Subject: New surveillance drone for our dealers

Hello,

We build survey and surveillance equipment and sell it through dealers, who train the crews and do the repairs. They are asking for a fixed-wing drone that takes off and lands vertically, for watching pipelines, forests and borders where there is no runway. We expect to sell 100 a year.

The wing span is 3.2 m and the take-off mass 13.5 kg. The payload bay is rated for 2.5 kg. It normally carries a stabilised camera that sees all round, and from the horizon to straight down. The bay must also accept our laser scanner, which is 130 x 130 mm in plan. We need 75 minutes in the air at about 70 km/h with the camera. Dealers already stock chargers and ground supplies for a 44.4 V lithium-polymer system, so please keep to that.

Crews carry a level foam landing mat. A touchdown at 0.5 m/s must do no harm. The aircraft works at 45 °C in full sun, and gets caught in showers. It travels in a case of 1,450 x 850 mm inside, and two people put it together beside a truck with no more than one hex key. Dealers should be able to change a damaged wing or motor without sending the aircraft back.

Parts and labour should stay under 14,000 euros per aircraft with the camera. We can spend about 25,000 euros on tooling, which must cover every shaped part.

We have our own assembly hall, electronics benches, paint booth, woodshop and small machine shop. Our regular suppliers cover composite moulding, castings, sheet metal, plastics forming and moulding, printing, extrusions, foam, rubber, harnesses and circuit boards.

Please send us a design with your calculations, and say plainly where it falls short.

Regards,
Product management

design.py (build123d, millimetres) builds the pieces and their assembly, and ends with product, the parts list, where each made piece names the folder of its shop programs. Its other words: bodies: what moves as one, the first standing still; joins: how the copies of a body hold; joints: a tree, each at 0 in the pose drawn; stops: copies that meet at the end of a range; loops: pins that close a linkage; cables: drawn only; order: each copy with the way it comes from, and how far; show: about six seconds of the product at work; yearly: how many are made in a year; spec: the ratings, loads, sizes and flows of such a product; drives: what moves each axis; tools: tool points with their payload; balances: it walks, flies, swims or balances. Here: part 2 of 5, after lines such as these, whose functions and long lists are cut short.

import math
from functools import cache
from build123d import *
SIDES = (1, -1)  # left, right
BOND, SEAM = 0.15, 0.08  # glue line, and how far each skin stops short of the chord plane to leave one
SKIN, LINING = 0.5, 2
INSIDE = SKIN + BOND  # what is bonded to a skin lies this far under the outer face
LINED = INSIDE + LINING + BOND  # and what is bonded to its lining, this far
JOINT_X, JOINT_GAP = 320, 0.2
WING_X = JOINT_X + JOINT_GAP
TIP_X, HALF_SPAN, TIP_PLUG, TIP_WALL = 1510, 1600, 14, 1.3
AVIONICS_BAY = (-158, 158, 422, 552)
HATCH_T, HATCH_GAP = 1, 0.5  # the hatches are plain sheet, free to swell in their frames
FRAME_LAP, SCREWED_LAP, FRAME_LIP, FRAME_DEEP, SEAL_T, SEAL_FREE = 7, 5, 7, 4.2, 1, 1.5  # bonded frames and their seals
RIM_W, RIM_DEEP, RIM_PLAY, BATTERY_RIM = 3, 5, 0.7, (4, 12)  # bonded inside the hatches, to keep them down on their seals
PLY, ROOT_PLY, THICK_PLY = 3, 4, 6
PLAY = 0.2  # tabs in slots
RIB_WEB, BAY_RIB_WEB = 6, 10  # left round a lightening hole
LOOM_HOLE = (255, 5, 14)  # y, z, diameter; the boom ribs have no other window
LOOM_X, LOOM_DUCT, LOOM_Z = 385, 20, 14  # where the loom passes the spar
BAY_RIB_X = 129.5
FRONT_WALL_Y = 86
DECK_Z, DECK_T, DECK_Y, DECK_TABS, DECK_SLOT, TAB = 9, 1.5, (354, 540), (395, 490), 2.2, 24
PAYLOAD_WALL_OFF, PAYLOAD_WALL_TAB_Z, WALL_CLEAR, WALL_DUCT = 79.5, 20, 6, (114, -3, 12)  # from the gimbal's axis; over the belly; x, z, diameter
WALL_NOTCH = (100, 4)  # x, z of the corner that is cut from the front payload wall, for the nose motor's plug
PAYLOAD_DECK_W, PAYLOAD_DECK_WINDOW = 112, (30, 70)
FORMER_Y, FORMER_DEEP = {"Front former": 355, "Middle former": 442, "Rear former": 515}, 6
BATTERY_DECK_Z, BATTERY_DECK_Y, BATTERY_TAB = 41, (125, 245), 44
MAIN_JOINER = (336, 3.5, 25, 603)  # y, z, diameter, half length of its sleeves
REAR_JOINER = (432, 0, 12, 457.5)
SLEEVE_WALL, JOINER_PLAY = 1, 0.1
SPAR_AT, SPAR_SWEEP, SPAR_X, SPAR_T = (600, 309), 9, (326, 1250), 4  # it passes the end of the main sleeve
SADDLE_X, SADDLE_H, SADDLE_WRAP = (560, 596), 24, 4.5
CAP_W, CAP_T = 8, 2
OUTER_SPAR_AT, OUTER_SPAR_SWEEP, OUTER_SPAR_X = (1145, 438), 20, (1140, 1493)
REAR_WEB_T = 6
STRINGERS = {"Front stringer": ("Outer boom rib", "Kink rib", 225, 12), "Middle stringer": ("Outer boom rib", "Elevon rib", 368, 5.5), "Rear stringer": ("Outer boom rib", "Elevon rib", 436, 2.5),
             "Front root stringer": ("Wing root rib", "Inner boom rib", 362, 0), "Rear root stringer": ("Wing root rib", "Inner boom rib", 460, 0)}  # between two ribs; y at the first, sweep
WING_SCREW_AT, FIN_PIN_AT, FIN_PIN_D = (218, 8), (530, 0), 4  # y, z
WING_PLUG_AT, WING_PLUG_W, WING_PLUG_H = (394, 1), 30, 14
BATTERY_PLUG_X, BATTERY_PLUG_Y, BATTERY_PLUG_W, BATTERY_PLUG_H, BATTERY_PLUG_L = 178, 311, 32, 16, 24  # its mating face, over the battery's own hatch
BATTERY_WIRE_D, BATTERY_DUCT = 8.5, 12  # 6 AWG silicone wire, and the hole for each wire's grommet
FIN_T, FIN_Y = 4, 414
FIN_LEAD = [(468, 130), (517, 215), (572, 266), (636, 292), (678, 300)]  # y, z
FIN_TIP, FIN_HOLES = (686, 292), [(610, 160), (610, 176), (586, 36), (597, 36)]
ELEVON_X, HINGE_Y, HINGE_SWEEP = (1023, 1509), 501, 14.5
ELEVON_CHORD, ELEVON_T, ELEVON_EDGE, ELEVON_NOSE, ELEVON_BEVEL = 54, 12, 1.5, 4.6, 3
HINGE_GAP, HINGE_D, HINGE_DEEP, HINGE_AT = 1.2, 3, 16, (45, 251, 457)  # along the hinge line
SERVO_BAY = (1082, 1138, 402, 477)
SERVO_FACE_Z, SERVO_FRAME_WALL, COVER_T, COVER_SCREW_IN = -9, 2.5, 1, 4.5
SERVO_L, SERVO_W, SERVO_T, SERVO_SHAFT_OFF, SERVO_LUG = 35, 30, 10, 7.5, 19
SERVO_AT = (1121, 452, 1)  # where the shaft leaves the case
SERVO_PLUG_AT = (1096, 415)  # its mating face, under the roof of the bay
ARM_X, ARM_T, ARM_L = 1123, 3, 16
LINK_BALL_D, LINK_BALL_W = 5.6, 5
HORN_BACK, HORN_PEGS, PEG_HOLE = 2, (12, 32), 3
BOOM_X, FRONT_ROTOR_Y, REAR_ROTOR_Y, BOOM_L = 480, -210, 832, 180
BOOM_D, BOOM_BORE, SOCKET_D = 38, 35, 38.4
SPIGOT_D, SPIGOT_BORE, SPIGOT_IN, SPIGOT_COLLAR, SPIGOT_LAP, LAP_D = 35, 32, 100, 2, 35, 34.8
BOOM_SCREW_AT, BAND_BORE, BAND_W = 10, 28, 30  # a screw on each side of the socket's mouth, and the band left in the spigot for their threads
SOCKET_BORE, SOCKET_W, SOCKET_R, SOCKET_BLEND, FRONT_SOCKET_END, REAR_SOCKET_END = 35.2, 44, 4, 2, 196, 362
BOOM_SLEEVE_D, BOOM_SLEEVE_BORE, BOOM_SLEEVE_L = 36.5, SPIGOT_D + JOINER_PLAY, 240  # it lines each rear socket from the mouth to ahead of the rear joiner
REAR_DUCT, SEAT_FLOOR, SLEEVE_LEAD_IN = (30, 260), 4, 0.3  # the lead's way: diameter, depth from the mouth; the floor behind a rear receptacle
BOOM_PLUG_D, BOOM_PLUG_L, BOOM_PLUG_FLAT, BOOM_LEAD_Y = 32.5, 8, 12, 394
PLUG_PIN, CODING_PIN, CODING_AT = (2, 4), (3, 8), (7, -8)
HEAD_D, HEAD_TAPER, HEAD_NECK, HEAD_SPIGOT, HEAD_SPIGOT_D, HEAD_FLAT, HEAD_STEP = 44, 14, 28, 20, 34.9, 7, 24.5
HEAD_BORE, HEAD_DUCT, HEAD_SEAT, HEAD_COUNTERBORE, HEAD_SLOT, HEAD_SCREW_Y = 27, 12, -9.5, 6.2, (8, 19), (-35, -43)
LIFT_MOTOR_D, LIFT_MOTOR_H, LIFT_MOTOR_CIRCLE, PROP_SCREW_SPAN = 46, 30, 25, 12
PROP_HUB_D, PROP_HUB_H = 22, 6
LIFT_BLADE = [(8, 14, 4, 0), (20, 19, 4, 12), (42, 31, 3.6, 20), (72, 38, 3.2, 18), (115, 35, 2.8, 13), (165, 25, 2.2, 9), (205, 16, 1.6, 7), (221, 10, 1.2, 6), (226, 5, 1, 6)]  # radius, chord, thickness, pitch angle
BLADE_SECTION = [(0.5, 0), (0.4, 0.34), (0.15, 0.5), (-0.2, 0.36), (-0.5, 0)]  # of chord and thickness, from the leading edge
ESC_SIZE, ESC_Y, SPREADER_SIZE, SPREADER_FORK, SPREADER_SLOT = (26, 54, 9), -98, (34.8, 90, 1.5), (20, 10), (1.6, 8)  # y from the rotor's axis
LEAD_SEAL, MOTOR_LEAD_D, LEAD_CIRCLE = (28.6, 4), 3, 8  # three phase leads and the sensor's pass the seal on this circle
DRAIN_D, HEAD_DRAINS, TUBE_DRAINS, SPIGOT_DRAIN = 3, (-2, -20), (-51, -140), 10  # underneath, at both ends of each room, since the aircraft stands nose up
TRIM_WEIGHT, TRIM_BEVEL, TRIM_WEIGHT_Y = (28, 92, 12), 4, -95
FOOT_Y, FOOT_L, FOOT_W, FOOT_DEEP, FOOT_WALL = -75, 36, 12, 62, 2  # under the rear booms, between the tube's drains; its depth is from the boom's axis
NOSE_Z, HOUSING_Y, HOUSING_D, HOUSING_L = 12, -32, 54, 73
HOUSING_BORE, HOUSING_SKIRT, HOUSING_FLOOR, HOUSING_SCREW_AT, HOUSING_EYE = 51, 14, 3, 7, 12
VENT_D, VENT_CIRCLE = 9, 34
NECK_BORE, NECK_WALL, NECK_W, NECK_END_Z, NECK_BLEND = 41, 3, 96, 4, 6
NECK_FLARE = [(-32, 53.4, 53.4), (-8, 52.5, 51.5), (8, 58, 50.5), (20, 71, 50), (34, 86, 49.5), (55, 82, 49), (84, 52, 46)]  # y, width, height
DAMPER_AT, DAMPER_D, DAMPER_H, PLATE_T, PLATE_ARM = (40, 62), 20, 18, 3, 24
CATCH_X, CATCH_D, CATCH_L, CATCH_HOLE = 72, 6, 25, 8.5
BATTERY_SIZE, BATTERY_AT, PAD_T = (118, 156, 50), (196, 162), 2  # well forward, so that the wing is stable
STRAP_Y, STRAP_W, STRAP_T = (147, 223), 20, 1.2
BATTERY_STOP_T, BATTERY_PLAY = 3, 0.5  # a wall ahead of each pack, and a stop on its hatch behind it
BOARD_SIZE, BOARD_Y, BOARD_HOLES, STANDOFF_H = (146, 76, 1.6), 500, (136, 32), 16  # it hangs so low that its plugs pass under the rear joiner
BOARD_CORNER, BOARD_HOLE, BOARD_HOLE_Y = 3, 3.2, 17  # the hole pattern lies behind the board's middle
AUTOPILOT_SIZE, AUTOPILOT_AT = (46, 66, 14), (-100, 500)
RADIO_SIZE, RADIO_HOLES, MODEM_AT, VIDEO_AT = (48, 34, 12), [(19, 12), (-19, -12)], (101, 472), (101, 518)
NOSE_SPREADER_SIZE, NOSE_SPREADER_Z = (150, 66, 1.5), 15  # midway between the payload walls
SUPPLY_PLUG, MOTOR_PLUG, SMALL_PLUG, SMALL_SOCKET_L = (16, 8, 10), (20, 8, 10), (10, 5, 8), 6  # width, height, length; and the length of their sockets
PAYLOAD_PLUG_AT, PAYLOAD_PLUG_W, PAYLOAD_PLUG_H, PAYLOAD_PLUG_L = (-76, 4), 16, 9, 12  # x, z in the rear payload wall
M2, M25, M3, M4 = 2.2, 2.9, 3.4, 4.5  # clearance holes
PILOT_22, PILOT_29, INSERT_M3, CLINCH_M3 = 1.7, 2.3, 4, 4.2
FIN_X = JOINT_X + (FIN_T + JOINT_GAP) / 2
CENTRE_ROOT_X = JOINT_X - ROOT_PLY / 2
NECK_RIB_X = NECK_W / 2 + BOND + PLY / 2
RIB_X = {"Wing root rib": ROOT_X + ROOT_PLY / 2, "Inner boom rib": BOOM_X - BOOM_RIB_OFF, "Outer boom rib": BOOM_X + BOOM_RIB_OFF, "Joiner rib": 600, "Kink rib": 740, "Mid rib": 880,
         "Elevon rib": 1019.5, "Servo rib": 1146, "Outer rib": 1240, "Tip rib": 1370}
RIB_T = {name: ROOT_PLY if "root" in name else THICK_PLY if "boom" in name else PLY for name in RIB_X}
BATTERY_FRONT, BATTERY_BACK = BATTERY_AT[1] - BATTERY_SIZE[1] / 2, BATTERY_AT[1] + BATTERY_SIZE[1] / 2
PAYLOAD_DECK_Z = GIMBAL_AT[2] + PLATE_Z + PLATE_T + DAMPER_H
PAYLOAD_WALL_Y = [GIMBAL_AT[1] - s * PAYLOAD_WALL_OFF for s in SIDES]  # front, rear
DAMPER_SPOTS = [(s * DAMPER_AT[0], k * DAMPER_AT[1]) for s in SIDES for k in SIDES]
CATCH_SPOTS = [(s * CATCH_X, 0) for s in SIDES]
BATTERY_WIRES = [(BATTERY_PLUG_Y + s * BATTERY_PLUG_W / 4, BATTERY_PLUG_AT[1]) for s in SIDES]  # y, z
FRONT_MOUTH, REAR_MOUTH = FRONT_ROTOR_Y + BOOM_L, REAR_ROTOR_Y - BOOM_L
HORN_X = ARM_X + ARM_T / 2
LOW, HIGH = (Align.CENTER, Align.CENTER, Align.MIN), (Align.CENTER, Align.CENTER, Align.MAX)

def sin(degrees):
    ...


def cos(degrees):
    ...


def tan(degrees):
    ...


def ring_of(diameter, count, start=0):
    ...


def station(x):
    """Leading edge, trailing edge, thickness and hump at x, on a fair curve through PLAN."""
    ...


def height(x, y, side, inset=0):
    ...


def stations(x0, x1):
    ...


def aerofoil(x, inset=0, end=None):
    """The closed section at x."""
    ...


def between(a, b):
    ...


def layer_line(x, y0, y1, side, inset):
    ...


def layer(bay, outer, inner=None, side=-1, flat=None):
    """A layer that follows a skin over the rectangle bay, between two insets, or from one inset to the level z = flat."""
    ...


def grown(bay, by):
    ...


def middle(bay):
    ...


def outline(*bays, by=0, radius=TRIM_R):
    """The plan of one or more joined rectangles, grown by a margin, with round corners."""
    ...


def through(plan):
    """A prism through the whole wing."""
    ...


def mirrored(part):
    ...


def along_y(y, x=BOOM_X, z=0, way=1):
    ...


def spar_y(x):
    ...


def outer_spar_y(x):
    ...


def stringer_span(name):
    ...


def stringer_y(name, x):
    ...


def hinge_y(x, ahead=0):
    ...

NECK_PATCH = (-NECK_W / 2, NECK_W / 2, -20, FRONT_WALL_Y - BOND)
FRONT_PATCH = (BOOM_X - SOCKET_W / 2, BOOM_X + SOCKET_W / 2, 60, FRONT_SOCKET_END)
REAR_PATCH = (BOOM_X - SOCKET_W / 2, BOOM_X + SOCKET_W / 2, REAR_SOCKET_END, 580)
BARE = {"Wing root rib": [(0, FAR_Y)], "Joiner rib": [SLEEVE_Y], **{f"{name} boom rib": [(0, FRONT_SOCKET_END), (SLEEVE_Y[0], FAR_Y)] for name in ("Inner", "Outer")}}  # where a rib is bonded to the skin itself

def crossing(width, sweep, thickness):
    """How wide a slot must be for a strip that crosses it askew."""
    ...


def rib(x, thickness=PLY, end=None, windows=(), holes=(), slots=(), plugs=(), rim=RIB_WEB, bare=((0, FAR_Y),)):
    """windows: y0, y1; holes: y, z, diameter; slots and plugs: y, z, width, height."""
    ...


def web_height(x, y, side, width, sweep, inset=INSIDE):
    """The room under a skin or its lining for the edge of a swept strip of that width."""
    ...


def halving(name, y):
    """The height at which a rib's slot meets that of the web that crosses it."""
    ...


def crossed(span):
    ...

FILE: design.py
def wing_rib(name, **features):
    """A rib that the spars and stringers are halved and bonded into from above, with notches for the caps."""
    x, thickness, slots, webs, end = RIB_X[name], RIB_T[name], [], [], None
    if x < SPAR_X[1]:
        webs.append((spar_y(x), SPAR_T, SPAR_SWEEP))
        slots += [(spar_y(x), web_height(x, spar_y(x), side, CAP_W, SPAR_SWEEP) + side * (5 - CAP_T - 0.6), crossing(CAP_W, SPAR_SWEEP, thickness), 10) for side in SIDES]
    if x > OUTER_SPAR_X[0]:
        webs.append((outer_spar_y(x), PLY, OUTER_SPAR_SWEEP))
        end = hinge_y(x - thickness / 2, HINGE_GAP + REAR_WEB_T + BOND)
    webs += [(stringer_y(stringer, x), PLY, sweep) for stringer, (*_, sweep) in STRINGERS.items() if name in crossed(stringer_span(stringer))]
    slots += [(y, halving(name, y) + 25, crossing(width, sweep, thickness), 50) for y, width, sweep in webs]
    return rib(x, thickness, end, slots=slots, bare=BARE.get(name, ()), **features)


MAIN_SLEEVE_HOLE, REAR_SLEEVE_HOLE = ((y, z, d + 2 * SLEEVE_WALL + PLAY) for y, z, d, _ in (MAIN_JOINER, REAR_JOINER))
MAIN_JOINER_HOLE, REAR_JOINER_HOLE = ((y, z, d + PLAY) for y, z, d, _ in (MAIN_JOINER, REAR_JOINER))
FIN_PIN_HOLE = (*FIN_PIN_AT, FIN_PIN_D + PLAY)
WING_PLUG_HOLE = (*WING_PLUG_AT, WING_PLUG_W, WING_PLUG_H)
WING_SCREW_HOLE, NUT_BARREL = (*WING_SCREW_AT, 5.5), {4: 6, 5: 7}  # of the bonding nuts M4 and M5
BATTERY_DECK_MIDDLE = sum(BATTERY_DECK_Y) / 2
BATTERY_TAB_SLOT = (BATTERY_DECK_MIDDLE, BATTERY_DECK_Z + PLY / 2, BATTERY_TAB + PLAY, PLY + PLAY)


def make_centre_root_rib():
    return rib(CENTRE_ROOT_X, ROOT_PLY, windows=[(85, 135), (452, 510)], holes=[MAIN_SLEEVE_HOLE, REAR_SLEEVE_HOLE, FIN_PIN_HOLE, WING_SCREW_HOLE], slots=[BATTERY_TAB_SLOT], plugs=[WING_PLUG_HOLE])


BAY_DUCT, ANTENNA_DUCTS = (401, -5, 30, 16), [(462, 19, 7), (520, -1, 7)]


def make_bay_rib():
    """Closed beside the payload bay, so that what comes in with the cooling air stays away from the packs."""
    tabs = [BATTERY_TAB_SLOT, *((y, DECK_Z + (DECK_SLOT - PLAY) / 2, TAB + PLAY, DECK_SLOT) for y in DECK_TABS), (FRONT_WALL_Y + PLY / 2, 6, PLY + PLAY, TAB + PLAY),
            *((y, PAYLOAD_WALL_TAB_Z, PLY + PLAY, TAB + PLAY) for y in PAYLOAD_WALL_Y)]
    formers = [(y, height(BAY_RIB_X, y, 1, LINED) - PLAY * 2, PLY + PLAY, 2 * FORMER_DEEP) for y in FORMER_Y.values()]
    y0, y1 = grown(AVIONICS_BAY, SCREWED_LAP + 1)[2:]
    with BuildPart() as part:
        add(rib(BAY_RIB_X, windows=[(52, 74)], rim=BAY_RIB_WEB, holes=[MAIN_SLEEVE_HOLE, REAR_SLEEVE_HOLE, *ANTENNA_DUCTS, *((*spot, BATTERY_DUCT) for spot in BATTERY_WIRES)],
                slots=tabs + formers, plugs=[BAY_DUCT], bare=()))
        with BuildSketch():  # room for the avionics frame and the hatch's rim
            Polygon((y0, -40), (y1, -40), *((y, height(BAY_RIB_X + PLY, y, -1, HATCH_T + BOND + RIM_DEEP + 0.5)) for y in (y1, y0)), align=None)
        extrude(amount=PLY, both=True, mode=Mode.SUBTRACT)
    return part.part


def make_neck_rib():
    return rib(NECK_RIB_X, end=FRONT_WALL_Y - BOND, windows=[(50, 76)])


def make_root_facing():
    """Fills the wing joint ahead of the fin's tongue."""
    return rib(WING_X + FIN_T / 2, FIN_T, end=FIN_Y - JOINT_GAP, windows=[(85, 135), (240, 305)], holes=[MAIN_JOINER_HOLE, WING_SCREW_HOLE], plugs=[WING_PLUG_HOLE])


def make_wing_root_rib():
    return wing_rib("Wing root rib", windows=[(85, 190)], holes=[MAIN_SLEEVE_HOLE, REAR_SLEEVE_HOLE, FIN_PIN_HOLE, (*WING_SCREW_AT, NUT_BARREL[5] + PLAY)], plugs=[WING_PLUG_HOLE])


BOOM_LEAD_HOLE, SERVO_LEAD_HOLES = (BOOM_LEAD_Y, 0, 14), {"Joiner rib": (408, 2, 8), "Kink rib": (416, 1, 7), "Mid rib": (428, 1, 8), "Elevon rib": (438, 1, 9)}
SENSOR_LEAD_HOLE = (277, 6, 14)


def make_inner_boom_rib():
    return wing_rib("Inner boom rib", holes=[LOOM_HOLE, MAIN_SLEEVE_HOLE, REAR_SLEEVE_HOLE, BOOM_LEAD_HOLE])


def make_outer_boom_rib():
    return wing_rib("Outer boom rib", holes=[LOOM_HOLE, MAIN_SLEEVE_HOLE, BOOM_LEAD_HOLE])


def make_joiner_rib():
    return wing_rib("Joiner rib", windows=[(172, 232)], holes=[SENSOR_LEAD_HOLE, MAIN_SLEEVE_HOLE, SERVO_LEAD_HOLES["Joiner rib"]])


def make_kink_rib():
    return wing_rib("Kink rib", windows=[(222, 262), (284, 318), (344, 380)], holes=[SERVO_LEAD_HOLES["Kink rib"]])


def make_mid_rib():
    return wing_rib("Mid rib", windows=[(282, 340), (365, 394)], holes=[SERVO_LEAD_HOLES["Mid rib"]])


def make_elevon_rib():
    return wing_rib("Elevon rib", windows=[(330, 362), (387, 410)], holes=[SERVO_LEAD_HOLES["Elevon rib"]])


def make_servo_rib():
    return wing_rib("Servo rib", holes=[(417, 4, 9), (462, 2, 8)])


def make_outer_rib():
    return wing_rib("Outer rib", holes=[(440, 3, 8), (510, 2, 6)])


def make_tip_rib():
    return wing_rib("Tip rib", holes=[(492, 3, 6)])


def web(line, span, sweep, width, outer=0, inner=None, side=1, clear=0, inset=INSIDE):
    """The side view of a strip along a swept line: from skin to skin less outer, and clear of the far one, or between two depths under one skin."""
    def edge(side, depth):
        return [((x - span[0]) / cos(sweep), web_height(x, line(x), side, width, sweep, inset) - side * depth) for x in stations(*span)]

    first, second = edge(side, outer), edge(-side, outer + clear) if inner is None else edge(side, inner)
    with BuildSketch() as view:
        with BuildLine():
            Spline(first)
            Line(first[-1], second[-1])
            Spline(second)
            Line(second[0], first[0])
        make_face()
    return view.sketch


def spar(line, span, sweep, thickness, width, duct=False, **depth):
    with BuildPart() as part:
        with BuildSketch():
            add(web(line, span, sweep, width, **depth))
            for name in crossed(span):
                with Locations(((RIB_X[name] - span[0]) / cos(sweep), halving(name, line(RIB_X[name])) - 25 + PLAY)):
                    Rectangle(crossing(RIB_T[name], sweep, thickness), 50, mode=Mode.SUBTRACT)
            if duct:
                with Locations(((LOOM_X - span[0]) / cos(sweep), LOOM_Z)):
                    Circle(LOOM_DUCT / 2, mode=Mode.SUBTRACT)
        extrude(amount=thickness / 2, both=True)
    return part.part


def make_main_spar():
    return spar(spar_y, SPAR_X, SPAR_SWEEP, SPAR_T, CAP_W, duct=True, outer=CAP_T + 0.1)


def make_spar_saddle():
    """Bonded between the spar and the end of the main sleeve, it hands the wing's bending to the joiner; z = 0 is the sleeve's middle."""
    y, _, diameter = MAIN_SLEEVE_HOLE
    with BuildPart() as saddle:
        with BuildSketch():
            Polygon(*((x, spar_y(x) + (SPAR_T / 2 + 0.1) / cos(SPAR_SWEEP)) for x in SADDLE_X), *((x, y - diameter / 2 + SADDLE_WRAP) for x in SADDLE_X[::-1]), align=None)
        extrude(amount=SADDLE_H / 2, both=True)
        with Locations((sum(SADDLE_X) / 2, y, 0)):
            Cylinder(diameter / 2, 50, rotation=(0, 90, 0), mode=Mode.SUBTRACT)
    return saddle.part


def stringer(name):
    """A light cedar web from lining to lining, which keeps the panels between the ribs narrow."""
    return spar(lambda x: stringer_y(name, x), stringer_span(name), STRINGERS[name][3], PLY, PLY, duct=name == "Front root stringer", inset=LINED)


def make_outer_spar():
    return spar(outer_spar_y, OUTER_SPAR_X, OUTER_SPAR_SWEEP, PLY, PLY, inset=LINED)


def spar_cap(side):
    with BuildPart() as cap:
        extrude(web(spar_y, SPAR_X, SPAR_SWEEP, CAP_W, 0, CAP_T, side), amount=CAP_W / 2, both=True)
    return cap.part


REAR_WEB_AHEAD, HINGE_HOLE = HINGE_GAP + REAR_WEB_T / 2, HINGE_D + 0.1
REAR_WEB_HINGES = [(along + REAR_WEB_AHEAD * tan(HINGE_SWEEP), 0) for along in HINGE_AT]


def make_rear_web():
    with BuildPart() as part:
        with BuildSketch():
            add(web(lambda x: hinge_y(x, REAR_WEB_AHEAD), ELEVON_X, HINGE_SWEEP, REAR_WEB_T))
            with Locations(*REAR_WEB_HINGES):
                Circle(HINGE_HOLE / 2, mode=Mode.SUBTRACT)
        extrude(amount=REAR_WEB_T / 2, both=True)
    return part.part


FRONT_WALL_DUCT = 30


def wall_blank(y, x0, x1, **depth):
    """The front view of a wall that stands across the centre section."""
    return Pos(x0, 0) * web(lambda x: y, (x0, x1), 0, PLY, **depth)


BAY_HALF, BAY_END = BAY_RIB_X - PLY / 2 - 0.1, JOINT_X - ROOT_PLY - 0.1


def make_front_wall():
    with BuildPart() as wall:
        with BuildSketch():
            add(wall_blank(FRONT_WALL_Y + PLY / 2, -BAY_HALF, BAY_HALF))
            with Locations((0, 6)):
                Rectangle(2 * BAY_RIB_X + PLY, TAB)
                Circle(FRONT_WALL_DUCT / 2, mode=Mode.SUBTRACT)
        extrude(amount=PLY / 2, both=True)
    return wall.part


def payload_wall(y, rear):
    with BuildPart() as wall:
        with BuildSketch():
            add(wall_blank(y, -BAY_HALF, BAY_HALF, inset=LINED, clear=WALL_CLEAR))
            with Locations((0, PAYLOAD_WALL_TAB_Z)):
                Rectangle(2 * BAY_RIB_X + PLY, TAB)
            with Locations((0, PAYLOAD_DECK_Z + THICK_PLY / 2)), GridLocations(2 * DAMPER_AT[0], 0, 2, 1):
                Rectangle(TAB + PLAY, THICK_PLY + PLAY, mode=Mode.SUBTRACT)
            if rear:
                with Locations(WALL_DUCT[:2]):
                    Circle(WALL_DUCT[2] / 2, mode=Mode.SUBTRACT)
                with Locations(PAYLOAD_PLUG_AT):
                    RectangleRounded(PAYLOAD_PLUG_W + PLAY, PAYLOAD_PLUG_H + PLAY, 2, mode=Mode.SUBTRACT)
            else:
                with Locations(WALL_NOTCH):
                    RectangleRounded(50, 50, 6, align=(Align.MIN, Align.MAX), mode=Mode.SUBTRACT)
        extrude(amount=PLY / 2, both=True)
    return wall.part


def make_front_payload_wall():
    """It is also the baffle of the nose duct: rain runs down it, and drains by the gap round the gimbal."""
    return payload_wall(PAYLOAD_WALL_Y[0], rear=False)


def make_rear_payload_wall():
    return payload_wall(PAYLOAD_WALL_Y[1], rear=True)


def make_payload_deck():
    """The payload hangs from it, and on the ground the aircraft rests on it; the two walls take its load to the bay ribs."""
    with BuildPart() as deck:
        with BuildSketch():
            Rectangle(PAYLOAD_DECK_W, 2 * PAYLOAD_WALL_OFF - PLY - PLAY)
            with GridLocations(2 * DAMPER_AT[0], 0, 2, 1):
                Rectangle(TAB, 2 * PAYLOAD_WALL_OFF + PLY)
            SlotCenterToCenter(2 * CATCH_X, TAB)
            RectangleRounded(*PAYLOAD_DECK_WINDOW, 12, mode=Mode.SUBTRACT)
            for spots, thread in ((DAMPER_SPOTS, 4), (CATCH_SPOTS, 5)):
                with Locations(*spots):
                    Circle((NUT_BARREL[thread] + PLAY) / 2, mode=Mode.SUBTRACT)
        extrude(amount=THICK_PLY)
    return deck.part


BATTERY_WALL_Y = BATTERY_FRONT - BATTERY_PLAY - PLY / 2


def make_battery_wall():
    """The pack's front stop, which keeps the aircraft's balance."""
    with BuildPart() as wall:
        extrude(wall_blank(BATTERY_WALL_Y, BAY_HALF + PLY + PLAY, BAY_END, inset=LINED, clear=WALL_CLEAR + 1), amount=PLY / 2, both=True)
    return wall.part


def former(name):
    """A cedar strip under the top lining, from one root rib to the other."""
    with BuildPart() as strip:
        extrude(wall_blank(FORMER_Y[name], -BAY_END, BAY_END, inset=LINED, inner=FORMER_DEEP), amount=PLY / 2, both=True)
    return strip.part


BOARD_SPOTS = [(s * BOARD_HOLES[0] / 2, BOARD_HOLE_Y + k * BOARD_HOLES[1] / 2) for s in SIDES for k in SIDES]
RADIO_SPOTS = [(x - a, y + b) for x, y in (MODEM_AT, VIDEO_AT) for a, b in RADIO_HOLES]
DECK_DUCTS = [(s * AUTOPILOT_AT[0], 446) for s in SIDES]


def make_avionics_deck():
    """Pure aluminium, anodised so that it radiates: the heat sink of the two radios and the battery switch, and the satellite receiver's ground plane."""
    with BuildPart() as deck:
        with BuildSketch():
            with Locations((0, sum(DECK_Y) / 2)):
                Rectangle(2 * BAY_HALF, DECK_Y[1] - DECK_Y[0])
            with Locations(*((0, y) for y in DECK_TABS)):
                Rectangle(2 * BAY_RIB_X + PLY, TAB)
            with Locations(*((x, BOARD_Y + y) for x, y in BOARD_SPOTS)):
                Circle(M3 / 2, mode=Mode.SUBTRACT)
            with Locations(*RADIO_SPOTS):
                Circle(CLINCH_M3 / 2, mode=Mode.SUBTRACT)
            with Locations(*DECK_DUCTS):
                RectangleRounded(20, 16, 6, mode=Mode.SUBTRACT)
            with Locations((0, DECK_Y[0])), GridLocations(152, 0, 2, 1):
                RectangleRounded(52, 64, 8, mode=Mode.SUBTRACT)  # the battery leads come down here
        extrude(amount=DECK_T / 2, both=True)
    return deck.part


def make_nose_spreader():
    """Bedded on the left bay rib in soft silicone, it carries the nose controller and gives its heat to the cooling air"""
    with BuildPart() as plate:
        with BuildSketch():
            RectangleRounded(*NOSE_SPREADER_SIZE[:2], 6)
        extrude(amount=NOSE_SPREADER_SIZE[2])
    return plate.part


def make_battery_deck():
    x0, x1 = BAY_HALF + PLY + PLAY, BAY_END
    with BuildPart() as deck:
        with BuildSketch():
            with Locations(((x0 + x1) / 2, BATTERY_DECK_MIDDLE)):
                Rectangle(x1 - x0, BATTERY_DECK_Y[1] - BATTERY_DECK_Y[0])
                Rectangle(x1 - x0 + 2 * PLY, BATTERY_TAB)
            with Locations((x0, BATTERY_DECK_Y[1])):
                Rectangle(BATTERY_PLUG_X - x0, BATTERY_PLUG_Y + BATTERY_PLUG_W / 2 - BATTERY_DECK_Y[1], align=(Align.MIN, Align.MIN))  # it carries the battery socket
            with Locations(*((BATTERY_AT[0] + s * (BATTERY_SIZE[0] + STRAP_T) / 2, y) for s in SIDES for y in STRAP_Y)):
                Rectangle(PLY, STRAP_W + 2, mode=Mode.SUBTRACT)
            with Locations((BATTERY_AT[0], BATTERY_DECK_MIDDLE)):
                RectangleRounded(70, 30, 10, mode=Mode.SUBTRACT)
        extrude(amount=PLY / 2, both=True)
    return deck.part


def make_fin():
    """Its tongue hangs on the rear joiner and a pin."""
    trail = station(FIN_X)[1] - SKIN
    belly = [(y, height(FIN_X, y, -1)) for y in (FIN_Y, FIN_Y + 60, FIN_Y + 120, trail)]
    root = (FIN_Y, height(FIN_X, FIN_Y, 1))
    with BuildPart() as fin:
        with BuildSketch():
            with BuildLine():
                Line(belly[0], root)
                lead = Spline(root, *FIN_LEAD)
                TangentArc(FIN_LEAD[-1], FIN_TIP, tangent=lead % 1)
                Line(FIN_TIP, belly[-1])
                Spline(belly)
            make_face()
            for y, z, diameter in (REAR_JOINER_HOLE, FIN_PIN_HOLE, *((*spot, 4) for spot in FIN_HOLES)):
                with Locations((y, z)):
                    Circle(diameter / 2, mode=Mode.SUBTRACT)
        extrude(amount=FIN_T / 2, both=True)
    return fin.part


def tube(outside, inside, length, floor=0):
    with BuildPart() as part:
        Cylinder(outside / 2, length, align=LOW)
        Cylinder(inside / 2, length - floor, align=LOW, mode=Mode.SUBTRACT)
    return part.part


def sleeve(joiner, length, floor=0):
    return tube(joiner[2] + 2 * SLEEVE_WALL, joiner[2] + JOINER_PLAY, length, floor)

def joiner_tube(joiner, wall):
    with BuildPart() as part:
        Cylinder(joiner[2] / 2, 2 * joiner[3] - 4.4)
        chamfer(part.edges().filter_by(GeomType.CIRCLE), 0.5)
        Cylinder(joiner[2] / 2 - wall, 2 * joiner[3], mode=Mode.SUBTRACT)
    return part.part


# ---------------------------------------------------------------- wing tips, elevons and their drives


def core(x, inset, y0, y1):
    """The section at x between y0 and y1, inset under both faces."""
    return between(*(layer_line(x, y0, y1, side, inset) for side in SIDES))


@cache
def make_left_wing_tip():
    x0, plug_end = TIP_X + JOINT_GAP, hinge_y(TIP_X - TIP_PLUG, HINGE_GAP + REAR_WEB_T + 0.5)
    with BuildPart() as tip:
        loft([aerofoil(x) for x in stations(x0, HALF_SPAN)])
        with BuildSketch():  # the plan's rounded rear corner
            with Locations((HALF_SPAN, station(HALF_SPAN)[1] - 4)):
                Rectangle(44, 44)
            with Locations((HALF_SPAN - 22, station(HALF_SPAN)[1] - 28)):
                Circle(22.2, mode=Mode.SUBTRACT)
        extrude(amount=10, both=True, mode=Mode.SUBTRACT)
        loft([core(x, INSIDE, station(x)[0] + 6, plug_end) for x in (TIP_X - TIP_PLUG, x0 + 1)])  # the plug in the skins
        loft([core(x, INSIDE + TIP_WALL, station(x)[0] + 13, plug_end - 4) for x in (TIP_X - TIP_PLUG - 1, TIP_X + 6)], mode=Mode.SUBTRACT)
        loft([core(x, TIP_WALL, station(x)[0] + 4, station(x)[1] - 20) for x in stations(TIP_X + 3, HALF_SPAN - 12)], mode=Mode.SUBTRACT)
    return tip.part


def make_right_wing_tip():
    return mirrored(make_left_wing_tip())


ELEVON_L = (ELEVON_X[1] - ELEVON_X[0]) / cos(HINGE_SWEEP)
ELEVON_SECTION = [(0, -ELEVON_NOSE / 2), (ELEVON_BEVEL, -ELEVON_T / 2), (ELEVON_CHORD, -ELEVON_EDGE / 2), (ELEVON_CHORD, ELEVON_EDGE / 2), (ELEVON_BEVEL, ELEVON_T / 2), (0, ELEVON_NOSE / 2)]
PEG_SPOTS = [((HORN_X - ELEVON_X[0]) / cos(HINGE_SWEEP) + back * sin(HINGE_SWEEP), back * cos(HINGE_SWEEP)) for back in HORN_PEGS]


def make_elevon():
    """x runs along the hinge line; turned over, it serves the other wing."""
    with BuildPart() as flap:
        with BuildSketch(Plane.YZ):
            Polygon(*ELEVON_SECTION, align=None)
        extrude(amount=ELEVON_L + 30)
        split(bisect_by=Plane((0, 0, 0), z_dir=(cos(HINGE_SWEEP), -sin(HINGE_SWEEP), 0)))
        split(bisect_by=Plane((ELEVON_L, 0, 0), z_dir=(-cos(HINGE_SWEEP), sin(HINGE_SWEEP), 0)))
        with Locations(*(Plane((along, 0, 0), z_dir=(0, -1, 0)) for along in HINGE_AT)):
            Hole(HINGE_HOLE / 2, HINGE_DEEP + 1)
        with Locations(*PEG_SPOTS):
            Hole(PEG_HOLE / 2)
    return flap.part


def elevon_face(back):
    """The elevon's lower face, so far aft of the hinge line."""
    return -ELEVON_T / 2 + (back * cos(HINGE_SWEEP) - ELEVON_BEVEL) * (ELEVON_T - ELEVON_EDGE) / 2 / (ELEVON_CHORD - ELEVON_BEVEL)


LINK_Z = SERVO_AT[2] - ARM_L
LINK_L = hinge_y(HORN_X) + HORN_BACK - SERVO_AT[1]


def make_horn():
    with BuildPart() as horn:
        with BuildSketch(Plane.YZ):
            Polygon((5, elevon_face(5) - 0.1), (HORN_BACK - 3, LINK_Z + 2), (HORN_BACK + 1, LINK_Z - 3.4), (38, elevon_face(38) - 2), (38, elevon_face(38) - 0.1), align=None)
            with Locations((HORN_BACK, LINK_Z)):
                Circle(3.6)
                Circle(M2 / 2, mode=Mode.SUBTRACT)
        extrude(amount=ARM_T / 2, both=True)
        for back in HORN_PEGS:
            with Locations((0, back, elevon_face(back) - 1)):
                Cylinder((PEG_HOLE - PLAY) / 2, 5.5, align=LOW)
    return horn.part


def hinge_half(way):
    """A pinned point hinge along y: the tongue (way -1) or the fork with its pin."""
    with BuildPart() as half:
        with Locations(Plane((0, way * 1.6, 0), z_dir=(0, way, 0))):
            Cylinder(HINGE_D / 2, (HINGE_DEEP if way > 0 else HINGE_GAP + REAR_WEB_T) - 1.6, align=LOW)
        with BuildSketch(Plane.YZ):
            Circle(1.05)
            with Locations((way, 0)):
                Rectangle(2, 2.1)
        extrude(amount=1 if way > 0 else 0.4, both=True)
        if way > 0:
            Box(0.9, 3, 3, mode=Mode.SUBTRACT)
        Cylinder(0.45 if way > 0 else 0.48, 2, rotation=(0, 90, 0), mode=Mode.ADD if way > 0 else Mode.SUBTRACT)
    return half.part


SERVO_LUGS = [(SERVO_AT[0] - SERVO_L / 2, SERVO_AT[1] - SERVO_SHAFT_OFF + s * SERVO_LUG) for s in SIDES]
COVER_SPOTS = [(x, y) for x in grown(SERVO_BAY, -COVER_SCREW_IN)[:2] for y in grown(SERVO_BAY, -COVER_SCREW_IN)[2:]]
LUG_T, SERVO_ROOF = 1.6, SERVO_AT[2] + SERVO_T / 2 + 0.3
SERVO_PLUG_Z = SERVO_ROOF - BOND - SMALL_PLUG[1] / 2


@cache
def make_left_servo_frame():
    """It stands from the cover to the upper skin, and the servo and its socket hang from its roof"""
    with BuildPart() as frame:
        add(layer(grown(SERVO_BAY, 2), INSIDE, side=1, flat=SERVO_FACE_Z))
        add(through(outline(SERVO_BAY, radius=SOCKET_R)), mode=Mode.INTERSECT)
        with BuildSketch(Plane.XY.offset(SERVO_ROOF)):
            add(outline(SERVO_BAY, by=-SERVO_FRAME_WALL, radius=2))
            with Locations(*COVER_SPOTS):
                Circle(3, mode=Mode.SUBTRACT)
        extrude(amount=-20, mode=Mode.SUBTRACT)
        with BuildSketch(Plane.XY.offset(SERVO_ROOF + 2)):
            add(outline(SERVO_BAY, by=-2 * SERVO_FRAME_WALL, radius=2))
        extrude(amount=20, mode=Mode.SUBTRACT)
        with Locations(*((*spot, SERVO_AT[2] + LUG_T / 2) for spot in SERVO_LUGS)):
            Cylinder(2.8, SERVO_ROOF - SERVO_AT[2], align=LOW)
            Cylinder(PILOT_22 / 2, 8, align=LOW, mode=Mode.SUBTRACT)
        with Locations(*((*spot, SERVO_FACE_Z) for spot in COVER_SPOTS)):
            Cylinder(PILOT_22 / 2, 7.5, align=LOW, mode=Mode.SUBTRACT)
        with Locations(Plane((SERVO_BAY[0], SERVO_PLUG_AT[1], SERVO_PLUG_Z), z_dir=(1, 0, 0))):
            Cylinder(2.3, 8, mode=Mode.SUBTRACT)  # the socket's lead
    return frame.part


def make_right_servo_frame():
    return mirrored(make_left_servo_frame())


def make_servo_cover():
    x, y = middle(SERVO_BAY)
    with BuildPart() as cover:
        with BuildSketch():
            RectangleRounded(SERVO_BAY[1] - SERVO_BAY[0], SERVO_BAY[3] - SERVO_BAY[2], SOCKET_R)
            with Locations(*((a - x, b - y) for a, b in COVER_SPOTS)):
                Circle(1.2, mode=Mode.SUBTRACT)
            with Locations((ARM_X + 4.5 - x, SERVO_AT[1] - y)):
                RectangleRounded(12, 24, 2, mode=Mode.SUBTRACT)  # the arm swings here
        extrude(amount=COVER_T / 2, both=True)
    return cover.part


def make_servo_case():
    with BuildPart() as case:
        with Locations((-SERVO_L / 2, -SERVO_SHAFT_OFF)):
            Box(SERVO_L, SERVO_W, SERVO_T)
            fillet(case.edges().filter_by(Axis.X), 1.5)
        with BuildSketch():
            with Locations((-SERVO_L / 2, -SERVO_SHAFT_OFF)):
                SlotCenterToCenter(2 * SERVO_LUG, 7, rotation=90)
                with GridLocations(0, 2 * SERVO_LUG, 1, 2):
                    Circle(1.2, mode=Mode.SUBTRACT)
        extrude(amount=LUG_T / 2, both=True)
        Cylinder(2.53, 16, rotation=(0, 90, 0), mode=Mode.SUBTRACT)
    return case.part


def make_servo_arm():
    """The output shaft with its arm, on a 25-tooth spline."""
    with BuildPart() as arm:
        with BuildSketch(Plane.YZ.offset(ARM_X - SERVO_AT[0])):
            Circle(4)
            Polygon((-4, 0), (-2.6, -ARM_L), (2.6, -ARM_L), (4, 0), align=None)
            with Locations((0, -ARM_L)):
                Circle(2.6)
                Circle(1, mode=Mode.SUBTRACT)
        extrude(amount=ARM_T)
        with Locations((-2.4, 0, 0)):
            Cylinder(2.5, 11, rotation=(0, 90, 0))
    return arm.part


def make_pushrod():
    with BuildPart() as rod:
        with Locations(Plane((0, LINK_L / 2, 0), z_dir=(0, 1, 0))):
            Cylinder(1.25, LINK_L)
            with Locations((0, 0, LINK_L / 2 - 7), (0, 0, 7 - LINK_L / 2)):
                Cylinder(1.7, 10)
        with Locations((0, 0, 0), (0, LINK_L, 0)):
            Cylinder(3.9, 2.6, rotation=(0, 90, 0))
            Sphere(LINK_BALL_D / 2 + 0.04, rotation=(0, 90, 0), mode=Mode.SUBTRACT)
    return rod.part


def make_link_ball():
    with BuildPart() as ball:
        Sphere(LINK_BALL_D / 2)
        Cylinder(LINK_BALL_D, LINK_BALL_W, mode=Mode.INTERSECT)
        Cylinder(1.7, LINK_BALL_W)
        Hole(1.05)
    return ball.part


# ---------------------------------------------------------------- booms and lift rotors


def wing_patch(patch):
    """The piece of the wing's form that fills a notch in the skins."""
    with BuildPart() as part:
        loft([aerofoil(x) for x in stations(patch[0] - 4, patch[1] + 4)])
        add(through(outline(patch, radius=SOCKET_R)), mode=Mode.INTERSECT)
    return part.part


SCREW_PAD, PLUG_DEPTH, RECEPTACLE_SCREW_AT = SOCKET_D / 2 + 0.3, SPIGOT_IN + BOOM_PLUG_L, SPIGOT_IN + BOOM_PLUG_L / 2
SOCKET_SCREWS, SOCKET_DRAIN_AT, SOCKET_DRAIN_D = (BOOM_SCREW_AT, RECEPTACLE_SCREW_AT), SPIGOT_IN - SPIGOT_DRAIN, DRAIN_D + 1  # depths from the mouth


def receptacle_room():
    """The outline of a receptacle's seat, with the flat that clocks it"""
    with BuildSketch() as room:
        Circle(BOOM_PLUG_D / 2 + PLAY)
        with Locations((0, BOOM_PLUG_FLAT + PLAY + 10)):
            Rectangle(BOOM_PLUG_D, 20, mode=Mode.SUBTRACT)
    return room.sketch


def boom_socket(patch, mouth, way, profile):
    """The pale socket from which a boom stands out, still without its bore. profile: radius and depth from the mouth."""
    plane = Plane((BOOM_X, mouth, 0), x_dir=(0, 0, -1), z_dir=(way, 0, 0))
    with BuildPart() as socket:
        with BuildSketch(plane):
            with BuildLine():
                Polyline((0, profile[-1][1] + 0.5), (0, 0), (SOCKET_D / 2, 0), profile[0])
                Spline(profile, tangents=[(0, 1), Vector(profile[-1]) - Vector(profile[-2])])
                Line(profile[-1], (0, profile[-1][1] + 0.5))
            make_face()
        fairing = revolve(axis=Axis((BOOM_X, 0, 0), (0, 1, 0)))
        add(wing := wing_patch(patch))
        fillet(new_edges(fairing, wing, combined=socket.part), SOCKET_BLEND)
        with Locations(*((BOOM_X, mouth + way * depth, SCREW_PAD) for depth in SOCKET_SCREWS)):
            Cylinder(4, 3, align=HIGH)
            Hole(M3 / 2, 5)
        with Locations((BOOM_X, mouth + way * SOCKET_DRAIN_AT, -SOCKET_D / 2)):
            Cylinder(SOCKET_DRAIN_D / 2, 8, mode=Mode.SUBTRACT)  # under the spigot's drain
    return socket.part


@cache
def make_left_front_socket():
    with BuildPart() as socket:
        add(boom_socket(FRONT_PATCH, FRONT_MOUTH, 1, [(SOCKET_D / 2, 120), (17.6, 170), (13.5, 205), (9, 222)]))
        with Locations(along_y(FRONT_MOUTH)):
            Cone(SOCKET_BORE / 2 + 0.5, SOCKET_BORE / 2, 0.5, align=LOW, mode=Mode.SUBTRACT)
            Cylinder(SOCKET_BORE / 2, SPIGOT_IN + 0.2, align=LOW, mode=Mode.SUBTRACT)
        seat = along_y(FRONT_MOUTH + PLUG_DEPTH)
        extrude(seat * receptacle_room(), amount=-BOOM_PLUG_L, mode=Mode.SUBTRACT)
        with Locations(seat):
            for diameter, depth in ((28, 160), (18, 230)):  # the lead's way
                Cylinder(diameter / 2, depth - PLUG_DEPTH, align=LOW, mode=Mode.SUBTRACT)
        with BuildSketch(along_y(FRONT_SOCKET_END + 1)):  # pocket
            with Locations((0, -5)):
                RectangleRounded(SOCKET_W - 6, 27, 5)
        extrude(amount=-45, mode=Mode.SUBTRACT)
    return socket.part


def make_right_front_socket():
    return mirrored(make_left_front_socket())


@cache
def make_left_rear_socket():
    """Between the boom ribs it beds the boom sleeve; behind the wing it is only the sleeve's fairing."""
    bore = BOOM_SLEEVE_D / 2 + BOND
    with BuildPart() as socket:
        add(boom_socket(REAR_PATCH, REAR_MOUTH, -1, [(SOCKET_D / 2, 170), (20.3, 205), (21.6, 238), (20, 262), (12, 279), (4, 284)]))
        with Locations(along_y(REAR_MOUTH, way=-1)):  # the sleeve's bed, which ends in a shoulder, and the lead's way
            Cone(bore + SLEEVE_LEAD_IN, bore, SLEEVE_LEAD_IN, align=LOW, mode=Mode.SUBTRACT)
            Cylinder(bore, BOOM_SLEEVE_L, align=LOW, mode=Mode.SUBTRACT)
            Cylinder(REAR_DUCT[0] / 2, REAR_DUCT[1], align=LOW, mode=Mode.SUBTRACT)
        with BuildSketch(along_y(REAR_SOCKET_END - 1)):  # pocket
            with Locations((0, -2)):
                RectangleRounded(SOCKET_W - 6, 24, 5)
        extrude(amount=45, mode=Mode.SUBTRACT)
        with Locations(Plane((BOOM_X, BOOM_LEAD_Y, 0), z_dir=(-1, 0, 0))):
            Cylinder(BOOM_LEAD_HOLE[2] / 2, 2 * SOCKET_W, mode=Mode.SUBTRACT)  # the boom's lead and the servo's
    return socket.part


def make_right_rear_socket():
    return mirrored(make_left_rear_socket())


def make_boom_sleeve():
    """It takes a rear boom's spigot, and carries its bending past the trailing edge to where the boom ribs are deep. z runs from the mouth, y is up; its holes clock it in the socket"""
    with BuildPart() as part:
        add(tube(BOOM_SLEEVE_D, BOOM_SLEEVE_BORE, BOOM_SLEEVE_L))
        chamfer(part.edges().filter_by(GeomType.CIRCLE).group_by(SortBy.RADIUS)[0], SLEEVE_LEAD_IN)
        with Locations(*(Plane((0, BOOM_SLEEVE_D / 2, depth), z_dir=(0, 1, 0)) for depth in SOCKET_SCREWS)):
            Hole(M3 / 2, 4)
        with Locations(Plane((0, -BOOM_SLEEVE_D / 2, SOCKET_DRAIN_AT), z_dir=(0, -1, 0))):
            Hole(SOCKET_DRAIN_D / 2, 4)
    return part.part


def make_receptacle_seat():
    """Bonded in the boom sleeve, it centres, clocks and backs a rear receptacle, whose screw passes its wall. z runs aft from the receptacle's back"""
    r, deep = BOOM_SLEEVE_BORE / 2 - BOND, BOOM_PLUG_L - PLAY
    with BuildPart() as seat:
        with Locations((0, 0, -SEAT_FLOOR)):
            Cylinder(r, SEAT_FLOOR + deep, align=LOW)
        extrude(receptacle_room(), amount=deep, mode=Mode.SUBTRACT)
        chamfer(seat.faces().sort_by(Axis.Z)[-1].inner_wires()[0].edges(), SLEEVE_LEAD_IN)
        Cylinder(REAR_DUCT[0] / 2, SEAT_FLOOR, align=HIGH, mode=Mode.SUBTRACT)
        with Locations(Plane((0, -r, PLUG_DEPTH - RECEPTACLE_SCREW_AT), z_dir=(0, -1, 0))):
            Hole(M3 / 2, 4)
    return seat.part


SPIGOT_L, PIN_PLAY = SPIGOT_IN + SPIGOT_COLLAR + SPIGOT_LAP, 0.1
SPIGOT_SCREWS = [Plane((0, -diameter / 2, SPIGOT_IN + way * BOOM_SCREW_AT), z_dir=(0, -1, 0)) for diameter, way in ((SPIGOT_D, -1), (LAP_D, 1))]
PLUG_PIN_AT = Plane((0, 0.3 - SPIGOT_D / 2, BOOM_PLUG_L / 2), z_dir=(0, -1, 0))  # its outer end
SPIGOT_DRAIN_AT = Plane((0, SPIGOT_D / 2, SPIGOT_DRAIN), z_dir=(0, 1, 0))


def make_boom_spigot():
    """Bonded and screwed in the boom, and plugged into the socket, each up to its collar; z runs from its inner end. Three holes clock socket, tube and plug; a fourth drains it behind the plug."""
    with BuildPart() as spigot:
        with BuildSketch(Plane.XZ):
            r, lap, bore, band, seat = SPIGOT_D / 2, LAP_D / 2, SPIGOT_BORE / 2, BAND_BORE / 2, (BOOM_PLUG_D + PIN_PLAY) / 2
            z0, z1, collar = SPIGOT_IN - BAND_W / 2, SPIGOT_IN + BAND_W / 2, SPIGOT_IN + SPIGOT_COLLAR
            Polygon((seat, 0), (r - 0.5, 0), (r, 0.5), (r, SPIGOT_IN), (BOOM_D / 2, SPIGOT_IN), (BOOM_D / 2, collar), (lap, collar), (lap, SPIGOT_L - 0.5), (lap - 0.5, SPIGOT_L),
                    (bore, SPIGOT_L), (bore, z1), (band, z1), (band, z0), (bore, z0), (bore, BOOM_PLUG_L), (seat, BOOM_PLUG_L), align=None)
        revolve(axis=Axis.Z)
        with Locations(*SPIGOT_SCREWS):
            Hole(1.5, 6)  # M3
        with Locations(PLUG_PIN_AT):
            Cylinder((PLUG_PIN[0] + PIN_PLAY) / 2, 6, mode=Mode.SUBTRACT)
        with Locations(SPIGOT_DRAIN_AT):
            Hole(DRAIN_D / 2, 4)
    return spigot.part


BOOM_TUBE_SCREWS = (BOOM_SCREW_AT - BOOM_L, *HEAD_SCREW_Y)


def make_boom_tube():
    with BuildPart() as boom:
        add(tube(BOOM_D, BOOM_BORE, BOOM_L - SPIGOT_COLLAR - HEAD_NECK))
        with Locations(*(Plane((0, -BOOM_D / 2, BOOM_L - SPIGOT_COLLAR + y), z_dir=(0, -1, 0)) for y in BOOM_TUBE_SCREWS)):
            Hole(1.6, 4)  # in one row: the spigot's screw, and two for the head, which draws out with the controller
        with Locations(*(Plane((0, BOOM_D / 2, BOOM_L - SPIGOT_COLLAR + y), z_dir=(0, 1, 0)) for y in TUBE_DRAINS)):
            Hole(DRAIN_D / 2, 4)
    return boom.part


MOTOR_SCREWS = ring_of(LIFT_MOTOR_CIRCLE, 4, 45)
HEAD_BLEND = 20  # degrees round the ball at which the neck leaves it
HEAD_L = HEAD_NECK + HEAD_SPIGOT


def make_motor_head():
    """The boom's ball end, with the motor's flat on top; the boom lies toward -y."""
    r, spigot = HEAD_D / 2, HEAD_SPIGOT_D / 2
    with BuildPart() as head:
        with BuildSketch():
            with BuildLine():
                RadiusArc((0, r), blend := (r * cos(HEAD_BLEND), -r * sin(HEAD_BLEND)), r)
                Polyline(blend, (BOOM_D / 2, -HEAD_TAPER), (BOOM_D / 2, -HEAD_NECK), (spigot, -HEAD_NECK), (spigot, 0.5 - HEAD_L), (spigot - 0.5, -HEAD_L),
                         (HEAD_BORE / 2, -HEAD_L), (HEAD_BORE / 2, -HEAD_NECK), (HEAD_DUCT / 2, -HEAD_NECK), (HEAD_DUCT / 2, 0), (0, 0), (0, r))
            make_face()
        revolve(axis=Axis.Y)
        with Locations((0, -HEAD_STEP, HEAD_FLAT)):
            Box(60, 60, 20, align=(Align.CENTER, Align.MIN, Align.MIN), mode=Mode.SUBTRACT)
        with BuildSketch():  # the leads' way down
            with Locations((0, -HEAD_SLOT[1] / 2)):
                SlotCenterToCenter(HEAD_SLOT[1], HEAD_SLOT[0], rotation=90)
        extrude(amount=HEAD_FLAT, mode=Mode.SUBTRACT)
        with Locations(*((x, y, HEAD_SEAT) for x, y in MOTOR_SCREWS)):
            Cylinder(M3 / 2, 30, align=LOW, mode=Mode.SUBTRACT)
            Cylinder(HEAD_COUNTERBORE / 2, 15, align=HIGH, mode=Mode.SUBTRACT)
        with Locations(*((0, y, spigot) for y in HEAD_SCREW_Y)):
            Hole(1.5, 6)  # M3
        with Locations(*((0, y, 0) for y in HEAD_DRAINS)):
            Cylinder(DRAIN_D / 2, HEAD_D, align=HIGH, mode=Mode.SUBTRACT)  # rain that follows the leads leaves here
        with Locations((0, -HEAD_L, 0)):
            Box(HEAD_D, 2 * SPREADER_SLOT[1], SPREADER_SLOT[0], mode=Mode.SUBTRACT)  # for the heat spreader
    return head.part


LEAD_SPOTS = ring_of(LEAD_CIRCLE, 4, 45)


def make_lead_seal():
    """Squeezed into the head's bore round each of the motor's leads, it shuts the wet head off from the tube"""
    with BuildPart() as seal:
        with BuildSketch():
            Circle(LEAD_SEAL[0] / 2)
            with Locations(*LEAD_SPOTS):
                Circle(MOTOR_LEAD_D / 2, mode=Mode.SUBTRACT)
        extrude(amount=LEAD_SEAL[1])
    return seal.part


MOTOR_BASE_T, MOTOR_SHAFT_D = 4.5, 6


def outrunner_base(diameter, high, circle, thread, vents=()):
    with BuildPart() as base:
        Cylinder(diameter / 2 - 1, MOTOR_BASE_T, align=LOW)
        Cylinder(8, high - 5, align=LOW)  # bearing tube that carries the stator
        Hole(MOTOR_SHAFT_D / 2 + 0.03)
        with Locations(*ring_of(circle, 4, 45)):
            Hole(thread / 2)
        for spot in vents:
            with Locations(spot):
                Hole(VENT_D / 2)  # the open base that the cooling air and the leads leave by
    return base.part


def make_lift_motor_base():
    with BuildPart() as base:
        add(outrunner_base(LIFT_MOTOR_D, LIFT_MOTOR_H, LIFT_MOTOR_CIRCLE, 3))
        with BuildSketch():  # the notch that the leads leave by, over the head's slot
            with Locations((0, -LIFT_MOTOR_D / 2)):
                SlotCenterToCenter(14, HEAD_SLOT[0], rotation=90)
        extrude(amount=MOTOR_BASE_T, mode=Mode.SUBTRACT)
    return base.part


def outrunner_windings(diameter, high):
    with BuildPart() as stator:
        with BuildSketch(Plane.XY.offset(MOTOR_BASE_T + 1)):
            Circle(diameter / 2 - 3)
            Circle(8, mode=Mode.SUBTRACT)
            with PolarLocations(diameter / 2 - 6, 12):
                Rectangle(12, 1.6, mode=Mode.SUBTRACT)  # between 12 coils
        extrude(amount=high - MOTOR_BASE_T - 5.5)
    return stator.part


def outrunner_bell(diameter, high, skirt):
    with BuildPart() as bell:
        with Locations((0, 0, high)):
            Cylinder(diameter / 2, high - skirt, align=HIGH)
        chamfer(bell.edges().group_by(Axis.Z)[-1], 1.5)
        Cylinder(diameter / 2 - 2.7, high - 3.9, align=LOW, mode=Mode.SUBTRACT)
        with PolarLocations(diameter / 2 - 8, 6, 30):
            Hole(4)  # air windows between six spokes
        Cylinder(MOTOR_SHAFT_D / 2, high, align=LOW)
    return bell.part


def make_lift_motor_bell():
    with BuildPart() as bell:
        add(outrunner_bell(LIFT_MOTOR_D, LIFT_MOTOR_H, 12))
        with Locations((0, 0, LIFT_MOTOR_H)):
            Cylinder(2, 4, align=LOW)  # the propeller's pilot
            with GridLocations(PROP_SCREW_SPAN, 0, 2, 1):
                Hole(1.5, 4)
    return bell.part


def blade(rows, trailing, hand=1):
    """A blade along x that lifts toward +z when it turns anticlockwise (hand 1). trailing: the share of its widening that lies behind the root."""
    with BuildPart() as part:
        sections = []
        for radius, chord, thick, pitch in rows:
            sweep = (chord - rows[0][1]) * (trailing - 0.5)
            faces = [[(a * chord - sweep, side * b * thick) for a, b in BLADE_SECTION] for side in SIDES]
            points = [[Vector(radius, hand * (a * cos(pitch) - b * sin(pitch)), a * sin(pitch) + b * cos(pitch)) for a, b in face] for face in faces]
            sections.append(Face(Wire([Edge.make_spline(face, parameters=list(range(len(face)))) for face in points])))
        loft(sections)
    return part.part


def lift_propeller(hand):
    with BuildPart() as propeller:
        Cylinder(PROP_HUB_D / 2, PROP_HUB_H, align=LOW)
        with Locations((0, 0, PROP_HUB_H / 2 + 0.5)), PolarLocations(0, 2):
            add(blade(LIFT_BLADE, 0.85, hand))
        Hole(2.03)
        with GridLocations(PROP_SCREW_SPAN, 0, 2, 1):
            Hole(1.6)
    return propeller.part


def make_heat_spreader():
    """It carries the controller; its fork is bonded in the motor head, and its edges are bedded in the tube. y = 0 is the fork's end"""
    with BuildPart() as plate:
        with BuildSketch():
            RectangleRounded(*SPREADER_SIZE[:2], 2, align=(Align.CENTER, Align.MAX))
            RectangleRounded(SPREADER_FORK[0], 2 * SPREADER_FORK[1], 4, mode=Mode.SUBTRACT)
        extrude(amount=SPREADER_SIZE[2] / 2, both=True)
    return plate.part


def make_trim_weight():
    """One lies in each front boom. They are cut to length when the aircraft is balanced, and take up the heat of the two controllers that work hardest"""
    with BuildPart() as bar:
        Box(*TRIM_WEIGHT, align=HIGH)
        chamfer(bar.edges().filter_by(Axis.Y).group_by(Axis.Z)[0], TRIM_BEVEL)  # clear of the tube
    return bar.part


def make_boom_foot():
    """Bonded round a rear boom, it keeps the rear blades off the ground when the aircraft leans back. z = 0 is the boom's axis"""
    with BuildPart() as foot:
        Cylinder(BOOM_D / 2 + BOND + FOOT_WALL, FOOT_L, rotation=(90, 0, 0))
        with BuildSketch(Plane.XY.offset(-FOOT_DEEP)):
            SlotOverall(FOOT_L - 4, FOOT_W, rotation=90)
        extrude(amount=FOOT_DEEP)
        fillet(foot.edges().group_by(Axis.Z)[0], 3)
        Cylinder(BOOM_D / 2 + BOND, FOOT_L, rotation=(90, 0, 0), mode=Mode.SUBTRACT)
    return foot.part


CONTACT_DEEP = 5


def boom_connector(side_hole, depth):
    """Either half of the plug between boom and wing: two power contacts, three for the signal, and two holes for the coding pins that tell the two hands of boom apart."""
    with BuildPart() as half:
        Cylinder(BOOM_PLUG_D / 2, BOOM_PLUG_L, align=LOW)
        split(bisect_by=along_y(BOOM_PLUG_FLAT, 0, way=-1))
        with GridLocations(12, 0, 2, 1):
            Hole(2.2, CONTACT_DEEP)
        with Locations((0, 8)), GridLocations(4, 0, 3, 1):
            Hole(0.8, CONTACT_DEEP)
        with Locations((0, CODING_AT[1])), GridLocations(2 * CODING_AT[0], 0, 2, 1):
            Hole((CODING_PIN[0] + PIN_PLAY) / 2, CONTACT_DEEP)
        with Locations(PLUG_PIN_AT):
            Cylinder(side_hole / 2, 2 * depth, mode=Mode.SUBTRACT)
    return half.part


def make_boom_plug():
    return boom_connector(PLUG_PIN[0] + PIN_PLAY, PLUG_PIN[1])


RECEPTACLE_THREAD = 7  # M3


def make_boom_receptacle():
    """One screw holds it; then it draws out at the socket's mouth on the loop of its lead."""
    return boom_connector(3, RECEPTACLE_THREAD)


# ---------------------------------------------------------------- nose drive

HOUSING_SCREWS = [Plane((cos(a) * HOUSING_D / 2, sin(a) * HOUSING_D / 2, HOUSING_SCREW_AT), z_dir=(cos(a), sin(a), 0)) for a in (90, 210, 330)]
NOSE = along_y(HOUSING_Y, 0, NOSE_Z, -1)  # the housing's rear end; z points forward
NECK_SPIGOT_D, NECK_SPIGOT_L = HOUSING_BORE - 0.1, HOUSING_SKIRT - 1


def make_nose_neck():
    """It flares from the motor housing into the leading edge."""
    def oval(y, width, high):
        plane = along_y(y, 0, NOSE_Z + (NECK_END_Z - NOSE_Z) * (y - HOUSING_Y) / (FRONT_WALL_Y - HOUSING_Y))
        return Face(Wire.make_ellipse(width / 2, high / 2, plane))

    with BuildPart() as neck:
        flare = loft([oval(*row) for row in NECK_FLARE])
        add(wing := wing_patch(NECK_PATCH))
        fillet(new_edges(flare, wing, combined=neck.part), NECK_BLEND)
        with Locations(NOSE):
            Cylinder(NECK_SPIGOT_D / 2, NECK_SPIGOT_L, align=LOW)
        chamfer(neck.edges().group_by(Axis.Y)[0], 0.6)
        loft([oval(y, bore, bore) for y, bore in ((HOUSING_Y - HOUSING_SKIRT, NECK_BORE), (0, NECK_BORE + 3), (FRONT_WALL_Y + 1, NECK_BORE - 3))], ruled=True, mode=Mode.SUBTRACT)
        loft([aerofoil(x, NECK_WALL, FRONT_WALL_Y + 5) for x in stations(*grown(NECK_PATCH, -NECK_WALL - 1)[:2])], mode=Mode.SUBTRACT)
        with Locations(NOSE), Locations(*HOUSING_SCREWS):
            Hole(INSERT_M3 / 2, 10)
    return neck.part
